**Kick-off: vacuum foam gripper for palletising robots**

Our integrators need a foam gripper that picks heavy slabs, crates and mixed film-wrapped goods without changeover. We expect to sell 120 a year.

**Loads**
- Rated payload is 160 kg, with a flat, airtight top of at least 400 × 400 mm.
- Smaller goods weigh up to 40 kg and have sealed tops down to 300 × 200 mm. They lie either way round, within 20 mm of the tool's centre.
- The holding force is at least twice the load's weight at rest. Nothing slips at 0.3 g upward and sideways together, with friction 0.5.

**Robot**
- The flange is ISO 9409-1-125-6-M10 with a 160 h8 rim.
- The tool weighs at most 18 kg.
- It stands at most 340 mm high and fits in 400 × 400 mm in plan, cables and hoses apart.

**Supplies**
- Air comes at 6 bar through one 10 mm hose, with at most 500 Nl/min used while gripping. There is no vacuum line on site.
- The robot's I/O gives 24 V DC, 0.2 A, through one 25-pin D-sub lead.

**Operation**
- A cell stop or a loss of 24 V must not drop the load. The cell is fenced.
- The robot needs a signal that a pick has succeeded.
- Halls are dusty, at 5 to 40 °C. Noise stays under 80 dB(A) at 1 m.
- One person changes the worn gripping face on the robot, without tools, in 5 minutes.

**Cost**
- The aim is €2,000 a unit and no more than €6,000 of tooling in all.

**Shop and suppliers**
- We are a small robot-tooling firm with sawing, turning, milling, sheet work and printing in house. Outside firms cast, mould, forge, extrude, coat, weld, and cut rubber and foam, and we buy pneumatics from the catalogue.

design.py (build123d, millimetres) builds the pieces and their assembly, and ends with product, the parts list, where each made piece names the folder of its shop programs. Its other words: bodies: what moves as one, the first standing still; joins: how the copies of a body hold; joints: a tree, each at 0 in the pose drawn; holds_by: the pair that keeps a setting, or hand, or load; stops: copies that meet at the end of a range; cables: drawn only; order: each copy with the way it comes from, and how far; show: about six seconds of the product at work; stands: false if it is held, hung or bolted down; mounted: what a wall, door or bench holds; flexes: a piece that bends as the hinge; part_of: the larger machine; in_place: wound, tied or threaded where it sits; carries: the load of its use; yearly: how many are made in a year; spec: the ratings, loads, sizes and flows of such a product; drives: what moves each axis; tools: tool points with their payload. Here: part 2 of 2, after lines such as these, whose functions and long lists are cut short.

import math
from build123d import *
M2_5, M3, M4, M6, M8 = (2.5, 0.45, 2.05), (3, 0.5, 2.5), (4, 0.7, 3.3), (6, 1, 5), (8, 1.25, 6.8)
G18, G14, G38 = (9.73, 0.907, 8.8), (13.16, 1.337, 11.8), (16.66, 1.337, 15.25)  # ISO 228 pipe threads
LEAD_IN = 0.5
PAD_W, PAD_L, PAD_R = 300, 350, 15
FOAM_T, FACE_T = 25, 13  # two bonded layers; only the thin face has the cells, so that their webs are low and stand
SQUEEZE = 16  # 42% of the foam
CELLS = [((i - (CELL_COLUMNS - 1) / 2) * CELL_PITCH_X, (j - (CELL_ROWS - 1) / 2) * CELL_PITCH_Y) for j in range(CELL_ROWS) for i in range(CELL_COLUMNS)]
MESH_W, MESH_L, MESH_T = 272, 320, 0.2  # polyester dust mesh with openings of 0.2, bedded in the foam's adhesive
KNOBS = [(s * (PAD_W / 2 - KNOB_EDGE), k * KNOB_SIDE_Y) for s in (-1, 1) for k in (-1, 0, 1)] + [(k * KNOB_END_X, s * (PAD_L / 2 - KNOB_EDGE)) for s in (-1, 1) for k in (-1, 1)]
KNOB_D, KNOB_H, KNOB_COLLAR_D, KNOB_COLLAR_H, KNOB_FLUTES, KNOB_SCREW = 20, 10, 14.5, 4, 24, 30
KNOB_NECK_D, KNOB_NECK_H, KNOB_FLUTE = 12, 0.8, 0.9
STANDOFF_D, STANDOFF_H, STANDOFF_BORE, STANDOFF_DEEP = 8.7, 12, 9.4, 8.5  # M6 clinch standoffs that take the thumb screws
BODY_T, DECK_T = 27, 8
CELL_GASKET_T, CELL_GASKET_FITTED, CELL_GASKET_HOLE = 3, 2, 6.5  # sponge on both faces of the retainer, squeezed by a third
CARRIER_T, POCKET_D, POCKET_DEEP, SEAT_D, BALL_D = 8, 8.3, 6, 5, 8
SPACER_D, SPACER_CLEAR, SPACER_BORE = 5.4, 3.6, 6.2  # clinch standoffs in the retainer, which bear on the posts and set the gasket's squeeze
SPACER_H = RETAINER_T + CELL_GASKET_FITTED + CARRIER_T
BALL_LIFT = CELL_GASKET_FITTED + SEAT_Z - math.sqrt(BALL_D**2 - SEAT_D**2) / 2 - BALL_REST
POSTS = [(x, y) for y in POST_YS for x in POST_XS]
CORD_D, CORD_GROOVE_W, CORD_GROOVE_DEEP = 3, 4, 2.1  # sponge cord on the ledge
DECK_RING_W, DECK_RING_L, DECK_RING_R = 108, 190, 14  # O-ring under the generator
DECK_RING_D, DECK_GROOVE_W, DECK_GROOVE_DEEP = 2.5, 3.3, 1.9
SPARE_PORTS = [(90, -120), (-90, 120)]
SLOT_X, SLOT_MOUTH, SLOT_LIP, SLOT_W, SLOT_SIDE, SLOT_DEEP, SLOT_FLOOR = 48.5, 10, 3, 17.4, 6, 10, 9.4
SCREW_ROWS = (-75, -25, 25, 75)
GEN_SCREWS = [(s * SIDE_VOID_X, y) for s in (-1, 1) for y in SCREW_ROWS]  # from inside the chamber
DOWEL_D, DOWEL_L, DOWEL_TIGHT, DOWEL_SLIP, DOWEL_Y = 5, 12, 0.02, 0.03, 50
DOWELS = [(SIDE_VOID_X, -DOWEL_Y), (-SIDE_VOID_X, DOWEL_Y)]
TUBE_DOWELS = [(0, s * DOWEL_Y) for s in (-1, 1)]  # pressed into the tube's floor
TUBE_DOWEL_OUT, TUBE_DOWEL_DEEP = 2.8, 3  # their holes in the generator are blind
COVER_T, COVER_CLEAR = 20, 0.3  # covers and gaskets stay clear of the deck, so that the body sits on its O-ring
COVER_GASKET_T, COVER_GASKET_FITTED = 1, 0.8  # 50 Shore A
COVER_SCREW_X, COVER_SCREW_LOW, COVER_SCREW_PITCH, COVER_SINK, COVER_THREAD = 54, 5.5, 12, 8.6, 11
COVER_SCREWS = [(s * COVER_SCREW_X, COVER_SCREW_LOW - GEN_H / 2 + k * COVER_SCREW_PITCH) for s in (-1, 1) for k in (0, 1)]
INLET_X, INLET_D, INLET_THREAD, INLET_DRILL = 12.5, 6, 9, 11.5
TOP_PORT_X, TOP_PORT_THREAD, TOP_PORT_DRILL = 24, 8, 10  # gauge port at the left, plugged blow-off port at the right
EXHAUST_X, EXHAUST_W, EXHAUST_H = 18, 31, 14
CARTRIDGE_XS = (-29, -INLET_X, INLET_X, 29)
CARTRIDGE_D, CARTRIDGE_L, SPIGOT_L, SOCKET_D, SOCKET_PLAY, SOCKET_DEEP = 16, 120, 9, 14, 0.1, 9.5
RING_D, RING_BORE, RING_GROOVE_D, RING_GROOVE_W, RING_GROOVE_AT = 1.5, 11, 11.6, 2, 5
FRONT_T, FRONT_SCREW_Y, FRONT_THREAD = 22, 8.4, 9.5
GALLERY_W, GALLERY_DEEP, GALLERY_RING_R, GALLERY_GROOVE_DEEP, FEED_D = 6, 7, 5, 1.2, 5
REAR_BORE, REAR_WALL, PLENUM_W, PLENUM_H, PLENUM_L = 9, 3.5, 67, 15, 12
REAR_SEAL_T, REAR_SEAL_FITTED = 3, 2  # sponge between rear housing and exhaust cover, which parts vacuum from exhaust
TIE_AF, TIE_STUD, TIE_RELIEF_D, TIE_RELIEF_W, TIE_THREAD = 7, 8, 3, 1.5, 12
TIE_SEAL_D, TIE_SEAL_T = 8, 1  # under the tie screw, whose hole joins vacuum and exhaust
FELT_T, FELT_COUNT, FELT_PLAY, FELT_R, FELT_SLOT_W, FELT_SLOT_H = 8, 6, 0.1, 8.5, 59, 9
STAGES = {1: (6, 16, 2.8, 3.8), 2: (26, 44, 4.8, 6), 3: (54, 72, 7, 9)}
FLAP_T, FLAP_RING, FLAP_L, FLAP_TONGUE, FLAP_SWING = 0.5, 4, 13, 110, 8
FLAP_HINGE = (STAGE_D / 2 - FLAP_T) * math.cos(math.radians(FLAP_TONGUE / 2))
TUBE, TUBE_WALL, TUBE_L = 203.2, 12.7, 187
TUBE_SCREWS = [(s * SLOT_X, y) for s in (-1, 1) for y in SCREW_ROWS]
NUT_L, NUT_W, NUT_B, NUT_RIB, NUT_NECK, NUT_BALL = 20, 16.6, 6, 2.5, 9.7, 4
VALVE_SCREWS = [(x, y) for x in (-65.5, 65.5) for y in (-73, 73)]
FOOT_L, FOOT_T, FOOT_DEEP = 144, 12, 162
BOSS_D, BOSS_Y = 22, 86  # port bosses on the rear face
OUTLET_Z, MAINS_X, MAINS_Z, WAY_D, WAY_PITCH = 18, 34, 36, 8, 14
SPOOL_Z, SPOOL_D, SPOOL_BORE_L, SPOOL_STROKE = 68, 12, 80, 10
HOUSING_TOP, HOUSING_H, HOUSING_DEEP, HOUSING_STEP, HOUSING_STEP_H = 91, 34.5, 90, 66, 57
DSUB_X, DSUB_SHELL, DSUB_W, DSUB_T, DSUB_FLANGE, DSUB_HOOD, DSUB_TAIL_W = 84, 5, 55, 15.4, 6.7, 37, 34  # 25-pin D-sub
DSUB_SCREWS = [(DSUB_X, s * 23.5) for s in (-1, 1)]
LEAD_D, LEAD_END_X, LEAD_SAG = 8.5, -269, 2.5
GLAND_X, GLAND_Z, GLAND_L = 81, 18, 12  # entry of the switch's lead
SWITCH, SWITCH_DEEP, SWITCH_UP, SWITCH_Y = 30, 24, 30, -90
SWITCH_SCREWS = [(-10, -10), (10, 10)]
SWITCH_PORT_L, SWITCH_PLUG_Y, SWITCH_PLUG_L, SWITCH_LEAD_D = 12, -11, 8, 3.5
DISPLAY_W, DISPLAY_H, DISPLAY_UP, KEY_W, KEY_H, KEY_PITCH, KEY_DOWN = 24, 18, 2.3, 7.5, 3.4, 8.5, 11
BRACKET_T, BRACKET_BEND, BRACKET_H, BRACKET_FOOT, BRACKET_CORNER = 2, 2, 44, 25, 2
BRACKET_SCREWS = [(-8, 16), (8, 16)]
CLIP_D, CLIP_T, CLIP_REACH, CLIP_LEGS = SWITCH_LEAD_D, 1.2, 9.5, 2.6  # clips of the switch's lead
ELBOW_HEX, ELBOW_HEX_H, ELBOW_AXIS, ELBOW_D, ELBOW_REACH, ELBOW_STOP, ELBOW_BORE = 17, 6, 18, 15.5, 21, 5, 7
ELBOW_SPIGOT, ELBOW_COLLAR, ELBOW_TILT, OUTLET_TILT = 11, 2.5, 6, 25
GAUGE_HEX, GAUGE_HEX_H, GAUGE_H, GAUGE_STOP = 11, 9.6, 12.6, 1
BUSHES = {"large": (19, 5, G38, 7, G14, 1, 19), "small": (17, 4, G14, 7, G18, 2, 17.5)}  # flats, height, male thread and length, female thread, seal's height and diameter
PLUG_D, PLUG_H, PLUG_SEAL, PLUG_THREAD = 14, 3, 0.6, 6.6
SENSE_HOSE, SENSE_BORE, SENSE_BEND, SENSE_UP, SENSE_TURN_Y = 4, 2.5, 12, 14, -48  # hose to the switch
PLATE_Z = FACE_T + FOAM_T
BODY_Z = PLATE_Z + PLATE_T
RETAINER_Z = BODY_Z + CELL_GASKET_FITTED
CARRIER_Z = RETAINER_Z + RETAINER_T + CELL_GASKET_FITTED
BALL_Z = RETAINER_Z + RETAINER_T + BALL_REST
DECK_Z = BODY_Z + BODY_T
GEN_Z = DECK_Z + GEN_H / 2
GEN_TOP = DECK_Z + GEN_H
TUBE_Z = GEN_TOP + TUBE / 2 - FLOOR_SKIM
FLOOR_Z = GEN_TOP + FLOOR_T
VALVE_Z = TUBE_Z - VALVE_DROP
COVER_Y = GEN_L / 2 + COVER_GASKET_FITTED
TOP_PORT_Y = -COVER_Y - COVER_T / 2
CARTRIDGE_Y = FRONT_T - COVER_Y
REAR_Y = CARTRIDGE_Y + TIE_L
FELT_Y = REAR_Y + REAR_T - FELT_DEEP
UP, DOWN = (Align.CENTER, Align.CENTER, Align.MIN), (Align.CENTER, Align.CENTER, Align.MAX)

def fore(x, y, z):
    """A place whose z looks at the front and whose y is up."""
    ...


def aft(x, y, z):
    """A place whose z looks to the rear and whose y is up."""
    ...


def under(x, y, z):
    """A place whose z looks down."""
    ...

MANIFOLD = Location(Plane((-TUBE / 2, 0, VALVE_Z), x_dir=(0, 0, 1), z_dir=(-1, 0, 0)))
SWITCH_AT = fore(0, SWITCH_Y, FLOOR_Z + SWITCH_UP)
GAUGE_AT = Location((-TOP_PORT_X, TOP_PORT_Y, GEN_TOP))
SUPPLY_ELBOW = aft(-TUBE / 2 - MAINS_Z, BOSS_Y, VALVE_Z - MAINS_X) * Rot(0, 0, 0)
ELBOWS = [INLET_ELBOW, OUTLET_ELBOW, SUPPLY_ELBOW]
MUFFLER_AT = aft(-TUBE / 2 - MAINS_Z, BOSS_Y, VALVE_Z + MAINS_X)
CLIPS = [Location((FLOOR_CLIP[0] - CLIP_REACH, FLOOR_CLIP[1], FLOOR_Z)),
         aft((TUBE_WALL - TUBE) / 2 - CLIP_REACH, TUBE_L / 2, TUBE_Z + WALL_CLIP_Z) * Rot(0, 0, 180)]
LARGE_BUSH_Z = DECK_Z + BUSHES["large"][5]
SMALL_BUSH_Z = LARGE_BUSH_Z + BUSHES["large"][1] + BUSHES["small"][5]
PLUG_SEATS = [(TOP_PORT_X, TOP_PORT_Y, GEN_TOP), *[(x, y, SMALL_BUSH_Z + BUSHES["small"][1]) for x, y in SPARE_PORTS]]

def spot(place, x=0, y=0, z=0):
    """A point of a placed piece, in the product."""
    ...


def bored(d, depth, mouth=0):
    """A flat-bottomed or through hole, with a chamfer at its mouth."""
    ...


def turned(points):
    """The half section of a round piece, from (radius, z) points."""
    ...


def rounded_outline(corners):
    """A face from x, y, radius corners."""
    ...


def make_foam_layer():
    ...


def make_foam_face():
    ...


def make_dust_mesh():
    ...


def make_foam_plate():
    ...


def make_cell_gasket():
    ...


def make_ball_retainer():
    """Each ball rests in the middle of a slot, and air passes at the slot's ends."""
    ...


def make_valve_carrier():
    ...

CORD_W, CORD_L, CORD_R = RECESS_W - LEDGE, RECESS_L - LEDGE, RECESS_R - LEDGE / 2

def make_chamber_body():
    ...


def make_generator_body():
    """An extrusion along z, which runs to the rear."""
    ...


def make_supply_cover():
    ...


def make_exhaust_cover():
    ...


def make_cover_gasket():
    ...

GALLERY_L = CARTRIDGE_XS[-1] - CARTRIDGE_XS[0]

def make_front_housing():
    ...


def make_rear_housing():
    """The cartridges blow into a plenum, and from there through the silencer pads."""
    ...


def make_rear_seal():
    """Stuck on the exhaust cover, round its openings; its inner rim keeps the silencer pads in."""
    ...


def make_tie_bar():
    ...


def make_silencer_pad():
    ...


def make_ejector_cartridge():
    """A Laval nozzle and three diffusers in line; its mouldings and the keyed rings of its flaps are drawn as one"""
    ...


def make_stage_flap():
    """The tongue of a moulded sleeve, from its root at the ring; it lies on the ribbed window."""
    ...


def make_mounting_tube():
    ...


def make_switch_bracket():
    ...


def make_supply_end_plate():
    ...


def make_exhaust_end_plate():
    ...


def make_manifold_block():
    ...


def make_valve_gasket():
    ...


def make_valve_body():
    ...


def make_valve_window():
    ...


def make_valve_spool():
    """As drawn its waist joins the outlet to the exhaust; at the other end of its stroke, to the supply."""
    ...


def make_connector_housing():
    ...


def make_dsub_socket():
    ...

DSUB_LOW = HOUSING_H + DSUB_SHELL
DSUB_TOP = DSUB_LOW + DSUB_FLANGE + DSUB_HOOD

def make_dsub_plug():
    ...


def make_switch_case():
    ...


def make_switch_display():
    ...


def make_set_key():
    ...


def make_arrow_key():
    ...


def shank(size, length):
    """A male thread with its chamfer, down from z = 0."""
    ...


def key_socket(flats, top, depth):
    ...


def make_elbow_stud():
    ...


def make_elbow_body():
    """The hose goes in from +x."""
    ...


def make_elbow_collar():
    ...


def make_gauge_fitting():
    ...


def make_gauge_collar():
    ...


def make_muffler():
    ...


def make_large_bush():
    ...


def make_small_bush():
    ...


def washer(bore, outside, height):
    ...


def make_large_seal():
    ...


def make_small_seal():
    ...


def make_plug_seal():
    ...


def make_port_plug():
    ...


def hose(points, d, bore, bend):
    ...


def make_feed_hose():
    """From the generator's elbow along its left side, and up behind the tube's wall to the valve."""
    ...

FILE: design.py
def make_sensing_hose():
    high, end = FLOOR_Z + SENSE_UP, spot(SWITCH_AT, 0, 0, -1)
    return hose([spot(GAUGE_AT, 0, 0, GAUGE_STOP), (-TOP_PORT_X, TOP_PORT_Y, high), (-TOP_PORT_X, SENSE_TURN_Y, high), (0, SENSE_TURN_Y, end[2]), end], SENSE_HOSE, SENSE_BORE, SENSE_BEND)


# ---- Seals and fasteners, bought
def laid_ring(w, h, r, cord):
    """An O-ring or cord as it lies round a rounded rectangle, or a slot where h is 2 r."""
    with BuildPart() as ring:
        with BuildSketch(mode=Mode.PRIVATE) as plan:
            SlotOverall(w, h) if h == 2 * r else RectangleRounded(w, h, r)
        path = plan.sketch.faces()[0].outer_wire()
        with BuildSketch(Plane(path @ 0, z_dir=path % 0)):
            Circle(cord / 2)
        sweep(path=path)
    return ring.part


def make_frame_seal():
    return laid_ring(CORD_W, CORD_L, CORD_R, CORD_D)


def make_deck_ring():
    return laid_ring(DECK_RING_W, DECK_RING_L, DECK_RING_R, DECK_RING_D)


def make_gallery_ring():
    return laid_ring(GALLERY_L + 2 * GALLERY_RING_R, 2 * GALLERY_RING_R, GALLERY_RING_R, RING_D)


def make_cartridge_ring():
    with BuildPart() as ring:
        Torus((RING_BORE + RING_D) / 2, RING_D / 2)
    return ring.part


def make_valve_ball():
    with BuildPart() as ball:
        Sphere(BALL_D / 2)
    return ball.part


def make_thumb_screw():
    with BuildPart() as screw:
        with Locations((0, 0, KNOB_COLLAR_H)):
            Cylinder(KNOB_D / 2, KNOB_H, align=UP)
        chamfer(screw.faces().sort_by(Axis.Z)[-1].edges(), 0.8)
        with Locations((0, 0, KNOB_NECK_H)):
            Cylinder(KNOB_COLLAR_D / 2, KNOB_COLLAR_H - KNOB_NECK_H, align=UP)
        for d, height in ((KNOB_D, KNOB_COLLAR_H + KNOB_H), (KNOB_COLLAR_D, KNOB_COLLAR_H)):
            with BuildSketch():
                with PolarLocations(d / 2, KNOB_FLUTES):
                    Rectangle(KNOB_FLUTE, KNOB_FLUTE, rotation=45)
            extrude(amount=height, mode=Mode.SUBTRACT)
        Cylinder(KNOB_NECK_D / 2, KNOB_NECK_H, align=UP)
        shank(M6, KNOB_SCREW)
    return screw.part


def make_standoff():
    return washer(M6[0], STANDOFF_D, STANDOFF_H)


def make_carrier_standoff():
    return washer(SPACER_CLEAR, SPACER_D, SPACER_H)


def make_tie_seal():
    return washer(M4[0] + 0.2, TIE_SEAL_D, TIE_SEAL_T)


def make_dowel():
    with BuildPart() as pin:
        Cylinder(DOWEL_D / 2, DOWEL_L, align=UP)
        chamfer(pin.edges().filter_by(GeomType.CIRCLE), LEAD_IN)
    return pin.part


def make_slot_nut():
    """Its shoulders bear under the slot's lips, at z = 0; a sprung ball on the slot's floor keeps it where it is put."""
    side = SLOT_SIDE - SLOT_LIP - 0.3
    right = [(NUT_W / 2 - NUT_B + side, -NUT_B, 0), (NUT_W / 2, -side, 0.5), (NUT_W / 2, 0, 0.5), (NUT_NECK / 2, 0, 0), (NUT_NECK / 2, NUT_RIB, 0)]
    with BuildPart() as nut:
        extrude(Plane.XZ * rounded_outline(right + [(-x, z, r) for x, z, r in right[::-1]]), NUT_L / 2, both=True)
        with Locations((0, NUT_L / 2 - 0.7 * NUT_BALL, SLOT_LIP - SLOT_DEEP + NUT_BALL / 2)):
            Sphere(NUT_BALL / 2)
        Cylinder(M8[0] / 2, 3 * NUT_B, mode=Mode.SUBTRACT)
    return nut.part


def cap_screw(size, length):
    """ISO 4762."""
    head, flats = {2.5: (4.5, 2), 3: (5.5, 2.5), 4: (7, 3), 8: (13, 6)}[size[0]]
    with BuildPart() as screw:
        Cylinder(head / 2, size[0], align=UP)
        chamfer(screw.faces().sort_by(Axis.Z)[-1].edges(), size[0] / 10)
        shank(size, length)
        key_socket(flats, size[0], 0.55 * size[0])
    return screw.part


def button_screw(size, length):
    """ISO 7380."""
    head, height, flats = {3: (5.7, 1.65, 2), 4: (7.6, 2.2, 2.5), 6: (10.5, 3.3, 4), 8: (14, 4.4, 5)}[size[0]]
    with BuildPart() as screw:
        with BuildSketch(Plane.XZ):
            with BuildLine():
                Polyline((0.6 * flats, height), (0, height), (0, 0), (head / 2, 0), (head / 2, 0.15 * height))
                RadiusArc((head / 2, 0.15 * height), (0.6 * flats, height), -0.6 * head)
            make_face()
        revolve(axis=Axis.Z)
        shank(size, length)
        key_socket(flats, height, 0.6 * height)
    return screw.part


def make_cover_screw():
    """ISO 14581 M4 x 30, hexalobular; z = 0 is the cover's face."""
    with BuildPart() as screw:
        revolve(turned([(0, 0), (COVER_SINK / 2 - 0.1, 0), (COVER_SINK / 2 - 0.1, -0.1), (M4[0] / 2, (M4[0] - COVER_SINK) / 2), (0, (M4[0] - COVER_SINK) / 2)]), Axis.Z)
        shank(M4, 30)
        with BuildSketch():
            Circle(1.95)
            with PolarLocations(2.1, 6):
                Circle(0.7, mode=Mode.SUBTRACT)
        extrude(amount=-1.5, mode=Mode.SUBTRACT)
    return screw.part


def make_cable_clip():
    """A nylon P-clip, drawn closed: the lead runs along y, the screw stands at +x."""
    r = CLIP_D / 2 + CLIP_T
    with BuildPart() as clip:
        with BuildSketch(Plane.XZ):
            with Locations((0, r)):
                Circle(r)
            Rectangle(CLIP_REACH + 5, CLIP_LEGS, align=(Align.MIN, Align.MIN))
            with Locations((0, r)):
                Circle(CLIP_D / 2, mode=Mode.SUBTRACT)
        extrude(amount=5, both=True)
        fillet(clip.edges().filter_by(Axis.Z).group_by(Axis.X)[-1], 4)
        with Locations((CLIP_REACH, 0, CLIP_LEGS)):
            bored(4.4, CLIP_LEGS)
    return clip.part


if __name__ == "__main__":
    standoff, thumb_screw, ball, dowel, slot_nut = make_standoff(), make_thumb_screw(), make_valve_ball(), make_dowel(), make_slot_nut()
    cover_gasket, cover_screw, felt, ring, flap = make_cover_gasket(), make_cover_screw(), make_silencer_pad(), make_cartridge_ring(), make_stage_flap()
    cell_gasket, ejector_cartridge = make_cell_gasket(), make_ejector_cartridge()
    elbow_stud, elbow_body, elbow_collar, arrow_key, clip = make_elbow_stud(), make_elbow_body(), make_elbow_collar(), make_arrow_key(), make_cable_clip()
    large_bush, small_bush, large_seal, small_seal, plug, plug_seal = make_large_bush(), make_small_bush(), make_large_seal(), make_small_seal(), make_port_plug(), make_plug_seal()
    jack_screw, ejector_screw, generator_screw, valve_screw = cap_screw(M2_5, 8), cap_screw(M3, 30), button_screw(M6, 20), cap_screw(M8, 25)
    switch_screw, bracket_screw, clip_screw = button_screw(M3, 6), button_screw(M4, 8), button_screw(M4, 10)
    spacer, carrier_screw, tube_screw = make_carrier_standoff(), button_screw(M3, 20), button_screw(M8, 20)
    cartridges = [aft(x, CARTRIDGE_Y, GEN_Z) for x in CARTRIDGE_XS]
    covers = [fore(0, -COVER_Y, GEN_Z), aft(0, COVER_Y, GEN_Z)]
    gasket_at = (COVER_GASKET_FITTED + COVER_GASKET_T) / 2
    assembly = Compound(children=[
        Location((0, 0, TUBE_Z)) * make_mounting_tube(),  # Mounting tube-1
        Location((0, 0, BODY_Z)) * make_chamber_body(),  # Chamber body-1
        Location((0, 0, CARRIER_Z + CARRIER_T + CORD_GROOVE_DEEP - CORD_D / 2)) * make_frame_seal(),  # Frame seal-1
        Location((0, 0, CARRIER_Z)) * make_valve_carrier(),  # Valve carrier-1
        *[Location((x, y, BALL_Z)) * ball for x, y in CELLS],  # Valve ball
        Location((0, 0, RETAINER_Z)) * make_ball_retainer(),  # Ball retainer-1
        *[under(x, y, RETAINER_Z) * carrier_screw for x, y in POSTS],  # Carrier screw
        *[Location((x, y, RETAINER_Z)) * spacer for x, y in POSTS],  # Carrier standoff
        *[Location((0, 0, z)) * cell_gasket for z in (CARRIER_Z - (CELL_GASKET_T + CELL_GASKET_FITTED) / 2, RETAINER_Z - CELL_GASKET_T)],  # Cell gasket
        Location((0, 0, PLATE_Z)) * make_foam_plate(),  # Foam plate-1
        *[Location((x, y, PLATE_Z)) * standoff for x, y in KNOBS],  # Standoff
        Location((0, 0, PLATE_Z - MESH_T)) * make_dust_mesh(),  # Dust mesh-1
        Location((0, 0, FACE_T)) * make_foam_layer(),  # Foam layer-1
        Location((0, 0, 0)) * make_foam_face(),  # Foam face-1
        *[Location((x, y, DECK_Z)) * thumb_screw for x, y in KNOBS],  # Thumb screw
        *[Location((x, y, DECK_Z)) * large_seal for x, y in SPARE_PORTS],  # Large seal ring
        *[Location((x, y, LARGE_BUSH_Z)) * large_bush for x, y in SPARE_PORTS],  # Large bush
        *[Location((x, y, LARGE_BUSH_Z + BUSHES["large"][1])) * small_seal for x, y in SPARE_PORTS],  # Small seal ring
        *[Location((x, y, SMALL_BUSH_Z)) * small_bush for x, y in SPARE_PORTS],  # Small bush
        *[Location(seat) * plug_seal for seat in PLUG_SEATS],  # Plug seal ring
        *[Location(seat) * Pos(0, 0, PLUG_SEAL) * plug for seat in PLUG_SEATS],  # Port plug
        *[Location((x, y, z)) * dowel for places, z in ((DOWELS, DECK_Z - DOWEL_L / 2), (TUBE_DOWELS, GEN_TOP - TUBE_DOWEL_OUT)) for x, y in places],  # Dowel
        Location((0, 0, DECK_Z - DECK_GROOVE_DEEP / 2)) * make_deck_ring(),  # Deck O ring-1
        *[under(x, y, DECK_Z - DECK_T) * generator_screw for x, y in GEN_SCREWS],  # Generator screw
        aft(0, 0, GEN_Z) * make_generator_body(),  # Generator body-1
        *[place * Pos(0, 0, -gasket_at) * cover_gasket for place in covers],  # Cover gasket
        covers[0] * make_supply_cover(),  # Supply cover-1
        covers[1] * make_exhaust_cover(),  # Exhaust cover-1
        *[place * Pos(x, y, COVER_T) * cover_screw for place in covers for x, y in COVER_SCREWS],  # Cover screw
        aft(0, GALLERY_GROOVE_DEEP / 2 - COVER_Y, GEN_Z) * make_gallery_ring(),  # Gallery O ring-1
        aft(0, -COVER_Y, GEN_Z) * make_front_housing(),  # Front housing-1
        aft(0, CARTRIDGE_Y, GEN_Z) * make_tie_bar(),  # Tie bar-1
        *[place * ejector_cartridge for place in cartridges],  # Ejector cartridge
        *[place * Pos(0, 0, STAGES[k][0] + FLAP_RING) * flap for k in (2, 3) for place in cartridges],  # Stage flap
        *[place * Pos(0, 0, z) * ring for z in (-RING_GROOVE_AT, CARTRIDGE_L + RING_GROOVE_AT) for place in cartridges],  # Cartridge O ring
        aft(0, REAR_Y, GEN_Z) * make_rear_housing(),  # Rear housing-1
        aft(0, COVER_Y - REAR_SEAL_T, GEN_Z) * make_rear_seal(),  # Rear seal-1
        *[aft(0, CARTRIDGE_Y, GEN_Z + s * FRONT_SCREW_Y) * ejector_screw for s in (-1, 1)],  # Ejector screw
        aft(0, FELT_Y - PLENUM_L, GEN_Z) * make_tie_seal(),  # Tie seal ring-1
        aft(0, FELT_Y - PLENUM_L + TIE_SEAL_T, GEN_Z) * cap_screw(M4, 25),  # Tie screw-1
        *[aft(0, FELT_Y + k * FELT_T, GEN_Z) * felt for k in range(FELT_COUNT)],  # Silencer pad
        *[Location((x, y, GEN_TOP - SLOT_LIP)) * slot_nut for x, y in TUBE_SCREWS],  # Slot nut
        *[Location((x, y, FLOOR_Z)) * tube_screw for x, y in TUBE_SCREWS],  # Tube screw
        MANIFOLD * make_supply_end_plate(),  # Supply end plate-1
        MANIFOLD * make_exhaust_end_plate(),  # Exhaust end plate-1
        MANIFOLD * make_manifold_block(),  # Manifold block-1
        MANIFOLD * make_valve_gasket(),  # Valve gasket-1
        MANIFOLD * make_valve_body(),  # Valve body-1
        MANIFOLD * Location((0, 0, SPOOL_Z), (-90, 0, 0)) * make_valve_spool(),  # Valve spool-1
        MANIFOLD * make_valve_window(),  # Valve window-1
        MANIFOLD * make_connector_housing(),  # Connector housing-1
        MANIFOLD * make_dsub_socket(),  # Dsub socket-1
        MANIFOLD * make_dsub_plug(),  # Dsub plug-1
        *[MANIFOLD * Pos(x, y, DSUB_LOW + DSUB_FLANGE - 2.7) * jack_screw for x, y in DSUB_SCREWS],  # Jack screw
        *[MANIFOLD * Pos(x, y, FOOT_T) * valve_screw for x, y in VALVE_SCREWS],  # Manifold screw
        *[place * elbow_stud for place in ELBOWS],  # Elbow stud
        *[place * elbow_body for place in ELBOWS],  # Elbow body
        *[place * Location((ELBOW_REACH - ELBOW_COLLAR, 0, ELBOW_AXIS), (0, 90, 0)) * elbow_collar for place in ELBOWS],  # Elbow collar
        MUFFLER_AT * make_muffler(),  # Muffler-1
        GAUGE_AT * Rot(0, 0, 10) * make_gauge_fitting(),  # Gauge fitting-1
        GAUGE_AT * Pos(0, 0, GAUGE_HEX_H) * make_gauge_collar(),  # Gauge collar-1
        Location((0, SWITCH_Y, FLOOR_Z)) * make_switch_bracket(),  # Switch bracket-1
        *[Location((x, SWITCH_Y + y, FLOOR_Z + BRACKET_T)) * bracket_screw for x, y in BRACKET_SCREWS],  # Bracket screw
        SWITCH_AT * make_switch_case(),  # Vacuum switch-1
        SWITCH_AT * Pos(0, DISPLAY_UP, SWITCH_DEEP) * make_switch_display(),  # Switch display-1
        SWITCH_AT * Pos(0, -KEY_DOWN, SWITCH_DEEP) * make_set_key(),  # Set key-1
        *[SWITCH_AT * Pos(s * KEY_PITCH, -KEY_DOWN, SWITCH_DEEP) * Rot(0, 0, 90 - 90 * s) * arrow_key for s in (-1, 1)],  # Arrow key
        *[SWITCH_AT * under(x, y, -BRACKET_T) * switch_screw for x, y in SWITCH_SCREWS],  # Switch screw
        *[place * clip for place in CLIPS],  # Cable clip
        *[place * Pos(CLIP_REACH, 0, CLIP_LEGS) * clip_screw for place in CLIPS],  # Clip screw
        Location((0, 0, 0)) * make_feed_hose(),  # Feed hose-1
        Location((0, 0, 0)) * make_sensing_hose(),  # Sensing hose-1
    ])


def copies(name, count, first=1):
    return [f"{name}-{k}" for k in range(first, first + count)]


def thread(male, size, start, end):
    return {"male": male, "d": size[0], "pitch": size[1], "from": list(start), "to": list(end)}


def stud(size, length):
    return thread(True, size, (0, 0, 0), (0, 0, -length))


def port(x, z):
    return thread(False, G14, (x, BOSS_Y, z), (x, BOSS_Y - INLET_THREAD, z))


def made(folder, material, finish, **more):
    return {"folder": folder, "material": material, "finish": finish, **more}


def bought(name, material, finish, grams, *threads, **more):
    return {"bought": name, "material": material, "finish": finish, "grams": grams, **({"threads": list(threads)} if threads else {}), **more}


def put(names, way=None, travel=0):
    names = [names] if isinstance(names, str) else names
    return {"put": names, "from": way, "travel": travel} if way else {"put": names}


ABOVE, BELOW, FRONT, REAR, LEFT = [0, 0, 1], [0, 0, -1], [0, -1, 0], [0, 1, 0], [-1, 0, 0]
ALU = "aluminium 6061-T6"
VALVE = "pneumatic solenoid valve 3/2 on a one-station manifold, G1/4, 24 V DC 1 W, two coils, 25-pin D-sub"
VACUUM_SWITCH = "digital vacuum switch 0 to -101 kPa, 24 V DC 0.6 W, PNP, 4 mm push-in port"
CARTRIDGE = "three-stage vacuum ejector cartridge 16 x 138 with its flap valves, 6 bar, uses 105 Nl/min, draws 360 Nl/min, -75 kPa"
ELBOW = "compact one-touch elbow G1/4 for 10 mm air hose, 10 bar, with its seals"
GAUGE = "compact one-touch straight fitting G1/8 for 4 mm air hose, 10 bar, with its seals"
VALVE_PARTS = [f"{n}-1" for n in ("Supply end plate", "Exhaust end plate", "Manifold block", "Valve gasket", "Valve body", "Valve spool", "Valve window", "Connector housing", "Dsub socket")]
SWITCH_PARTS = ["Vacuum switch-1", "Switch display-1", "Set key-1", "Arrow key-1", "Arrow key-2"]
BALLS = range(1, len(CELLS) + 1)
UNCOVERED = [k for k, (x, y) in zip(BALLS, CELLS) if abs(x) == CELLS[-1][0] or abs(y) == CELLS[-1][1]]  # round a carton of 40 kg, smaller than the pad
CARTRIDGES = range(1, len(CARTRIDGE_XS) + 1)
N = len(CARTRIDGE_XS)
FLAPS = {2: copies("Stage flap", N), 3: copies("Stage flap", N, N + 1)}
CLIP_UP = CLIP_D / 2 + CLIP_T
WALL_LEAD_Y = TUBE_L / 2 + CLIP_UP


def elbow(k):
    return [f"Elbow stud-{k}", f"Elbow body-{k}", f"Elbow collar-{k}"]


def cartridge(k):
    return {"group": f"cartridge {k}", "steps": [
        put([f"Ejector cartridge-{k}", FLAPS[2][k - 1], FLAPS[3][k - 1]]), put(f"Cartridge O ring-{k}", FRONT, 15), put(f"Cartridge O ring-{k + N}", REAR, 15)]}


def flaps(stage, angle):
    return {f"stage {stage} flap {k}": angle for k in CARTRIDGES}


def balls(lift, cells):
    return {f"cell valve {k}": lift for k in cells}


product = {
    "name": "Heavy-duty vacuum foam gripper",
    "yearly": 120,
    "pieces": {
        "Mounting tube": made("mounting_tube", ALU, "#7a1518 paint"),
        "Chamber body": made("chamber_body", ALU, "#8d8683 anodised"),
        "Valve carrier": made("valve_carrier", "acetal (POM)", "white plastic"),
        "Cell gasket": made("cell_gasket", "foam", "black rubber"),
        "Ball retainer": made("ball_retainer", "aluminium 5052-H32", "aluminium"),
        "Dust mesh": made("dust_mesh", "fabric", "black fabric"),
        "Foam plate": made("foam_plate", "aluminium 5052-H32", "#1d1b1b anodised"),
        "Foam layer": made("foam_layer", "foam", "#1d1b1b rubber"),  # closed-cell EPDM, ASTM D1056 2A2, about 50 kPa at 25%
        "Foam face": made("foam_face", "foam", "#1d1b1b rubber"),  # the same grade
        "Generator body": made("generator_body", "aluminium 6063-T6", "aluminium"),
        "Supply cover": made("supply_cover", ALU, "#9a1a1a anodised"),
        "Exhaust cover": made("exhaust_cover", ALU, "#9a1a1a anodised"),
        "Cover gasket": made("cover_gasket", "rubber NBR", "black rubber"),
        "Front housing": made("front_housing", ALU, "aluminium", threads=[thread(False, M4, (0, 0, FRONT_T), (0, 0, FRONT_T - TIE_STUD - 1.5))]),
        "Rear housing": made("rear_housing", ALU, "aluminium"),
        "Tie bar": made("tie_bar", "brass C360", "brass", threads=[thread(True, M4, (0, 0, -TIE_RELIEF_W), (0, 0, -TIE_STUD))]),
        "Rear seal": made("rear_seal", "foam", "black rubber"),  # closed-cell EPDM
        "Silencer pad": made("silencer_pad", "felt", "grey felt"),
        "Switch bracket": made("switch_bracket", "structural steel S355", "#554b4e paint"),
        "Ejector cartridge": bought(CARTRIDGE, "pa6", "white plastic", 20),
        "Stage flap": bought(CARTRIDGE, "rubber NBR", "black rubber", 0.2, flexible=True),
        "Supply end plate": bought(VALVE, "aluminium", "#858585 paint", 600, port(-MAINS_X, MAINS_Z)),
        "Exhaust end plate": bought(VALVE, "aluminium", "#858585 paint", 600, port(MAINS_X, MAINS_Z)),
        "Manifold block": bought(VALVE, "aluminium", "#858585 paint", 300, port(0, OUTLET_Z)),
        "Valve gasket": bought(VALVE, "rubber NBR", "black rubber", 4),
        "Valve body": bought(VALVE, "aluminium", "#9c9089 paint", 260),
        "Valve spool": bought(VALVE, "aluminium", "aluminium", 15),
        "Valve window": bought(VALVE, "pc", "#383534 plastic", 1),
        "Connector housing": bought(VALVE, "pbt", "#86806f plastic", 90),
        "Dsub socket": bought(VALVE, "mild steel", "zinc steel", 5, *[thread(False, M2_5, (x, y, DSUB_LOW), (x, y, HOUSING_H + 0.6)) for x, y in DSUB_SCREWS]),
        "Dsub plug": bought("25-pin D-sub plug with hood, 3 A a pin", "pbt", "#9e9896 plastic", 45),
        "Vacuum switch": bought(VACUUM_SWITCH, "pbt", "#9a928e plastic", 30, *[thread(False, M3, (x, y, 0), (x, y, 6)) for x, y in SWITCH_SCREWS]),
        "Switch display": bought(VACUUM_SWITCH, "pc", "#22201f plastic", 1),
        "Set key": bought(VACUUM_SWITCH, "pbt", "#555352 plastic", 0.1),
        "Arrow key": bought(VACUUM_SWITCH, "pbt", "#555352 plastic", 0.1),
        "Elbow stud": bought(ELBOW, "brass", "brass", 14, stud(G14, 7)),

        "Elbow body": bought(ELBOW, "pbt", "#938878 plastic", 6),
        "Elbow collar": bought(ELBOW, "pom", "#9a9694 plastic", 0.5),
        "Gauge fitting": bought(GAUGE, "brass", "nickel", 9, stud(G18, 6)),
        "Gauge collar": bought(GAUGE, "pom", "#d06a18 plastic", 0.2),
        "Muffler": bought("sintered bronze exhaust muffler G1/4", "brass", "brass", 20, stud(G14, 7)),
        "Large bush": bought("reducing bush G3/8 to G1/4", "brass", "nickel", 13, stud(G38, 7), thread(False, G14, (0, 0, 5), (0, 0, -3))),
        "Small bush": bought("reducing bush G1/4 to G1/8", "brass", "nickel", 9, stud(G14, 7), thread(False, G18, (0, 0, 4), (0, 0, -4))),
        "Port plug": bought("screw plug G1/8, hexagon socket 5", "brass", "nickel", 6, stud(G18, PLUG_THREAD)),
        "Large seal ring": bought("flat sealing ring for G3/8, nylon", "pa6", "black plastic", 0.1),
        "Small seal ring": bought("flat sealing ring for G1/4, nylon", "pa6", "black plastic", 0.2),
        "Plug seal ring": bought("flat sealing ring for G1/8, nylon", "pa6", "black plastic", 0.1),
        "Tie seal ring": bought("sealing ring DIN 7603 A 4 x 8 x 1, aluminium", "aluminium", "aluminium", 0.1),
        "Feed hose": bought("polyurethane air hose 10 x 7, 10 bar", "TPU", "clear", 23, flexible=True),
        "Sensing hose": bought("polyurethane air hose 4 x 2.5, 10 bar", "TPU", "clear", 2, flexible=True),
        "Frame seal": bought("EPDM sponge cord 3 mm, joined to a ring", "foam", "black rubber", 4),
        "Deck O ring": bought("O-ring 180x2.5, NBR", "rubber NBR", "black rubber", 3.5),
        "Gallery O ring": bought("O-ring 45x1.5, NBR", "rubber NBR", "black rubber", 0.3),
        "Cartridge O ring": {"bought": "ORING 11x1.5"},
        "Valve ball": bought("stainless steel precision ball 8 mm", "stainless steel 304", "stainless steel", 2.1),
        "Thumb screw": bought("knurled thumb screw M6 x 30, steel, with a black polyamide head 20 and a locking patch", "mild steel", "black plastic", 10, stud(M6, KNOB_SCREW)),
        "Standoff": {"bought": "STANDOFF M6x12"},
        "Carrier standoff": bought("self-clinching standoff 3.6 clear x 12, steel", "mild steel", "zinc steel", 1.3),
        "Dowel": {"bought": "ISO2338 5x12"},
        "Slot nut": bought("T-slot nut for profile, slot 10, M8, slide-in with sprung ball, steel", "mild steel", "zinc steel", 14, thread(False, M8, (0, 0, NUT_RIB), (0, 0, -NUT_B))),
        "Cable clip": bought("nylon P-clip 3.5 mm, 10 wide, M4, black", "pa6", "black plastic", 0.5),
        "Cover screw": bought("countersunk hexalobular screw ISO 14581 M4 x 30, stainless", "stainless steel 304", "stainless steel", 3, thread(True, M4, (0, 0, -3), (0, 0, -30))),
        "Jack screw": {"bought": "ISO4762 M2.5x8", "finish": "stainless steel"},
        "Ejector screw": {"bought": "ISO4762 M3x30"},
        "Tie screw": {"bought": "ISO4762 M4x25"},
        "Generator screw": {"bought": "ISO7380 M6x20"},
        "Manifold screw": {"bought": "ISO4762 M8x25", "finish": "stainless steel"},
        "Switch screw": {"bought": "ISO7380 M3x6"},
        "Bracket screw": {"bought": "ISO7380 M4x8"},
        "Clip screw": {"bought": "ISO7380 M4x10"},
        "Carrier screw": {"bought": "ISO7380 M3x20"},
        "Tube screw": {"bought": "ISO7380 M8x20", "finish": "stainless steel"},
    },
    "bodies": {"frame": ["Mounting tube-1"], "spool": ["Valve spool-1"], "foam face": ["Foam face-1"], **{f"ball {k}": [f"Valve ball-{k}"] for k in BALLS},
               **{f"flap {stage} of cartridge {k}": [FLAPS[stage][k - 1]] for stage in FLAPS for k in CARTRIDGES}},
    # All screws but the thumb screws and jack screws are set with medium thread locker
    "joins": [
        ["Foam layer-1", "Foam plate-1", "glue"], ["Foam layer-1", "Foam face-1", "glue"], ["Frame seal-1", "Chamber body-1", "glue"],
        ["Dust mesh-1", "Foam plate-1", "glue"], ["Cell gasket-2", "Ball retainer-1", "glue"], ["Rear seal-1", "Exhaust cover-1", "glue"],
        # Clinched last: each has a flush hexagon head under its sheet, which takes the pull
        *[[s, "Foam plate-1", "press"] for s in copies("Standoff", len(KNOBS))], *[[s, "Ball retainer-1", "press"] for s in copies("Carrier standoff", len(POSTS))],
        *[[d, "Chamber body-1", "press"] for d in copies("Dowel", 2)], *[[d, "Mounting tube-1", "press"] for d in copies("Dowel", 2, 3)],
        # An elbow's body is captive on its stud and swivels stiffly; the hoses are held by the fittings' grab rings
        *[[f"Elbow body-{k + 1}", f"Elbow stud-{k + 1}", "press"] for k in range(len(ELBOWS))],
        ["Feed hose-1", "Elbow body-1", "press"], ["Feed hose-1", "Elbow body-2", "press"],
        ["Sensing hose-1", "Gauge fitting-1", "press"], ["Sensing hose-1", "Vacuum switch-1", "press"],
    ],
    "joints": [
        {"name": "supply valve", "type": "slide", "on": "frame", "moves": "spool", "at": spot(MANIFOLD, 0, 0, SPOOL_Z), "axis": REAR, "range": [0, SPOOL_STROKE]},
        # Nothing slides or bends here: both layers are compressed, and only the foam's rising stiffness ends the travel
        {"name": "foam squeeze", "type": "slide", "on": "frame", "moves": "foam face", "at": [0, 0, FACE_T + FOAM_T / 2], "axis": ABOVE, "range": [0, SQUEEZE], "flexes": "Foam layer-1", "holds_by": "load"},
        *[{"name": f"cell valve {k}", "type": "slide", "on": "frame", "moves": f"ball {k}", "at": [x, y, BALL_Z], "axis": ABOVE, "range": [0, BALL_LIFT], "holds_by": "load"} for k, (x, y) in zip(BALLS, CELLS)],
        *[{"name": f"stage {stage} flap {k}", "type": "hinge", "on": "frame", "moves": f"flap {stage} of cartridge {k}", "at": [x, CARTRIDGE_Y + STAGES[stage][0] + FLAP_RING, GEN_Z - FLAP_HINGE],
           "axis": [1, 0, 0], "range": [0, FLAP_SWING], "holds_by": "load"} for stage in FLAPS for k, x in zip(CARTRIDGES, CARTRIDGE_XS)],
    ],
    "stops": [
        *[{"joint": "supply valve", "at": end, "between": ["Valve spool-1", "Valve body-1"]} for end in (0, SPOOL_STROKE)],
        *[{"joint": f"cell valve {k}", "at": end, "between": [f"Valve ball-{k}", seat]} for k in BALLS for end, seat in ((0, "Ball retainer-1"), (BALL_LIFT, "Valve carrier-1"))],
    ],
    # Pilot air on a 12 mm piston shifts the spool; it stays where it was when the 24 V fail. Coils and pilots aren't drawn
    "drives": [{"joint": "supply valve", "by": ["Valve body-1", "Valve spool-1"], "rated": 55, "peak": 68, "speed": 250}],
    # Rated for a flat, tight load that covers the pad. The cells lift 4110 N at -75 kPa (2.6 times 160 kg) and 3290 N at -60 kPa (2.1 times), where the switch clears the robot to move.
    # The switch reads the open cells through their valves: next to nothing after a missed pick, and about -37 kPa once a load is lost and all balls are shut.
    # Shutting the air off is what releases the load, so a loss of air releases it too: the gripper works behind the robot cell's fence.
    "tools": [{"on": "Foam face-1", "at": [0, 0, 0], "payload_kg": 160}],
    # Supply rail: 24 V DC, 0.2 A, from the robot's fused I/O through the D-sub lead. Air: 6 bar, 420 Nl/min, into the manifold's lower elbow.
    # Valve coils, grip and release, 42 mA each: two robot outputs, D-sub pins 1 and 14, common on 13.
    # Vacuum switch, 25 mA: 24 V, 0 V and its PNP output on spare pins 10, 11 and 12, by its own three-core lead from the connector housing.
    # The stop circuit is the robot's: it halts motion and leaves the air on.
    "cables": [
        {"d": LEAD_D, "finish": "#8f8a88 plastic", "through": [
            ["frame", spot(MANIFOLD, DSUB_X, 0, DSUB_TOP - 8), LEFT], ["frame", spot(MANIFOLD, DSUB_X, 0, DSUB_TOP + 5), LEFT],
            ["frame", [LEAD_END_X, 0, VALVE_Z + DSUB_X - LEAD_SAG], LEFT]]},
        {"d": SWITCH_LEAD_D, "finish": "#8f8a88 plastic", "through": [
            ["frame", spot(SWITCH_AT, 0, SWITCH_PLUG_Y, 3 - SWITCH_PLUG_L), REAR], ["frame", spot(SWITCH_AT, 0, SWITCH_PLUG_Y, -SWITCH_PLUG_L - 3), REAR],
            ["frame", [-7, SWITCH_Y + 28, FLOOR_Z + SWITCH_UP + SWITCH_PLUG_Y - 1], REAR], ["frame", spot(CLIPS[0], 0, -85, CLIP_UP), REAR], ["frame", spot(CLIPS[0], 0, 20, CLIP_UP), REAR],
            ["frame", [-24, WALL_LEAD_Y + 8, FLOOR_Z - 3], LEFT], ["frame", [-72, WALL_LEAD_Y, FLOOR_Z - 6], LEFT], ["frame", [-94, WALL_LEAD_Y - 0.5, FLOOR_Z + 16], ABOVE],
            ["frame", [-97, WALL_LEAD_Y - 0.5, VALVE_Z - 15], ABOVE], ["frame", spot(CLIPS[1], 0, 8, CLIP_UP), ABOVE], ["frame", spot(CLIPS[1], 0, -18, CLIP_UP), ABOVE],
            ["frame", spot(MANIFOLD, GLAND_X, HOUSING_DEEP / 2 + GLAND_L + 10, GLAND_Z), FRONT], ["frame", spot(MANIFOLD, GLAND_X, HOUSING_DEEP / 2 + 2, GLAND_Z), FRONT]]},
    ],
    "order": [
        *[cartridge(k) for k in CARTRIDGES],
        {"group": "ejector", "steps": [
            put("Front housing-1"), put("Gallery O ring-1", FRONT, 10), put("Supply cover-1", FRONT, 20), put(copies("Ejector screw", 2), REAR, 35), put("Tie bar-1", REAR, 20),
            *[put(f"@cartridge {k}", REAR, 130) for k in CARTRIDGES], put("Rear housing-1", REAR, 25), put("Tie seal ring-1", REAR, 65), put("Tie screw-1", REAR, 90),
            *[put(pad, REAR, 55) for pad in copies("Silencer pad", FELT_COUNT)], put("Cover gasket-1", REAR, 225)]},
        {"group": "exhaust cover", "steps": [put("Exhaust cover-1"), put("Rear seal-1", FRONT, 15)]},
        {"group": "generator", "steps": [
            put("Generator body-1"), put("@ejector", FRONT, 225), put(copies("Cover screw", 4), FRONT, 35),
            put("Cover gasket-2", REAR, 15), put("@exhaust cover", REAR, 25), put(copies("Cover screw", 4, 5), REAR, 35),
            put("Plug seal ring-1", ABOVE, 10), put("Port plug-1", ABOVE, 15), put(["Gauge fitting-1", "Gauge collar-1"], ABOVE, 15), put(elbow(1), FRONT, 15)]},
        {"group": "tube", "steps": [put("Mounting tube-1"), put(copies("Dowel", 2, 3), BELOW, 15)]},
        {"group": "valve", "steps": [put(VALVE_PARTS), put(elbow(2), REAR, 30), put(elbow(3), REAR, 30), put("Muffler-1", REAR, 30)]},
        {"group": "switch", "steps": [put("Switch bracket-1"), put(SWITCH_PARTS, FRONT, 25), put(copies("Switch screw", 2), REAR, 30)]},
        {"group": "retainer", "steps": [put("Ball retainer-1"), put(copies("Carrier standoff", len(POSTS)), BELOW, 20), put("Cell gasket-1", ABOVE, 20)]},
        {"group": "pad", "steps": [  # the spare part; the foam is laid flush with the plate's edges
            put("Foam plate-1"), put(copies("Standoff", len(KNOBS)), BELOW, 20), put("Dust mesh-1", BELOW, 10), put("Foam layer-1", BELOW, 25), put("Foam face-1", BELOW, 25)]},
        put("Chamber body-1"), put(copies("Dowel", 2), ABOVE, 15), put("Deck O ring-1", ABOVE, 15), put("@generator", ABOVE, 30), put(copies("Generator screw", len(GEN_SCREWS)), BELOW, 40),
        # The cell valves go in while the chamber body lies on its back
        put("Frame seal-1", BELOW, 25), put("Valve carrier-1", BELOW, 25), put(copies("Valve ball", len(CELLS)), BELOW, 20), put("@retainer", BELOW, 25),
        put(copies("Carrier screw", len(POSTS)), BELOW, 30), put("Cell gasket-2", BELOW, 15),
        put(copies("Large seal ring", 2), ABOVE, 15), put(copies("Large bush", 2), ABOVE, 15), put(copies("Small seal ring", 2), ABOVE, 15), put(copies("Small bush", 2), ABOVE, 15),
        put(copies("Plug seal ring", 2, 2), ABOVE, 15), put(copies("Port plug", 2, 2), ABOVE, 15),
        *[put([f"Slot nut-{k}", f"Slot nut-{k + len(SCREW_ROWS)}"], REAR, 145 - y) for k, y in enumerate(SCREW_ROWS, 1)],
        put("@tube", ABOVE, 30), put(copies("Tube screw", len(TUBE_SCREWS)), ABOVE, 30),
        put("@valve", LEFT, 40), put(copies("Manifold screw", 4), LEFT, 100), put("Dsub plug-1", LEFT, 30), put(copies("Jack screw", 2), LEFT, 60),
        put("@switch", ABOVE, 20), put(copies("Bracket screw", 2), ABOVE, 12),
        put("Cable clip-1", ABOVE, 15), put("Clip screw-1", ABOVE, 15), put("Cable clip-2", REAR, 25), put("Clip screw-2", REAR, 25),
        put("@pad", BELOW, 25), {"put": copies("Thumb screw", 3), "path": [[0, 0, KNOB_SCREW + 2], [-80, 0, 0]]}, put(copies("Thumb screw", len(KNOBS) - 3, 4), ABOVE, KNOB_SCREW + 5),
        # The hoses are cut from the coil, laid by hand and pushed into their fittings
        {"put": ["Feed hose-1"], "in_place": "threaded"}, {"put": ["Sensing hose-1"], "in_place": "threaded"},
    ],
    "show": [
        {"move": {"foam squeeze": SQUEEZE / 2}, "seconds": 1},
        {"move": {"supply valve": SPOOL_STROKE}, "seconds": 0.5},
        {"move": {**flaps(2, FLAP_SWING), **flaps(3, FLAP_SWING), **balls(BALL_LIFT, UNCOVERED)}, "seconds": 0.6},
        {"move": {**flaps(3, 0), "foam squeeze": 0.8 * SQUEEZE}, "seconds": 0.7},
        {"move": {**flaps(2, 0), "foam squeeze": SQUEEZE}, "seconds": 1.2},
        {"move": {"supply valve": 0}, "seconds": 0.6},
        {"move": {**balls(0, UNCOVERED), "foam squeeze": 0}, "seconds": 1.4},
    ],
    # In use the air's pressure carries this load up to the chamber body, and not the plate's rim
    "carries": [{"on": ["Foam plate-1"], "newtons": 1570}],
    "stands": False,
    "mounted": ["Mounting tube-1"],
    "part_of": "palletising robot",
    "spec": {
        "grams": 15000, "size": [None, PAD_L, TUBE_Z + TUBE / 2], "volts": 24, "watts": 2,
        "mates": [["Mounting tube-1", "PCD 125"]],
        "loads": [{"on": "Vacuum switch-1", "newtons": 100, "way": REAR}, {"in": "Front housing-1", "bar": 6}],
        "flows": [
            {"of": "air", "bar": 6, "in": spot(SUPPLY_ELBOW, ELBOW_REACH - 4, 0, ELBOW_AXIS), "out": [EXHAUST_X, COVER_Y + COVER_T - 3, GEN_Z], "open": {"supply valve": SPOOL_STROKE}, "shut": {"supply valve": 0}, "bore": 1},
            {"of": "air", "bar": 0.75, "in": [*CELLS[len(CELLS) // 2], 3], "out": [-EXHAUST_X, COVER_Y + COVER_T - 3, GEN_Z], "open": {"supply valve": SPOOL_STROKE}, "bore": 1.5},  # suction, 0.75 bar under the room's pressure
        ],
    },
}
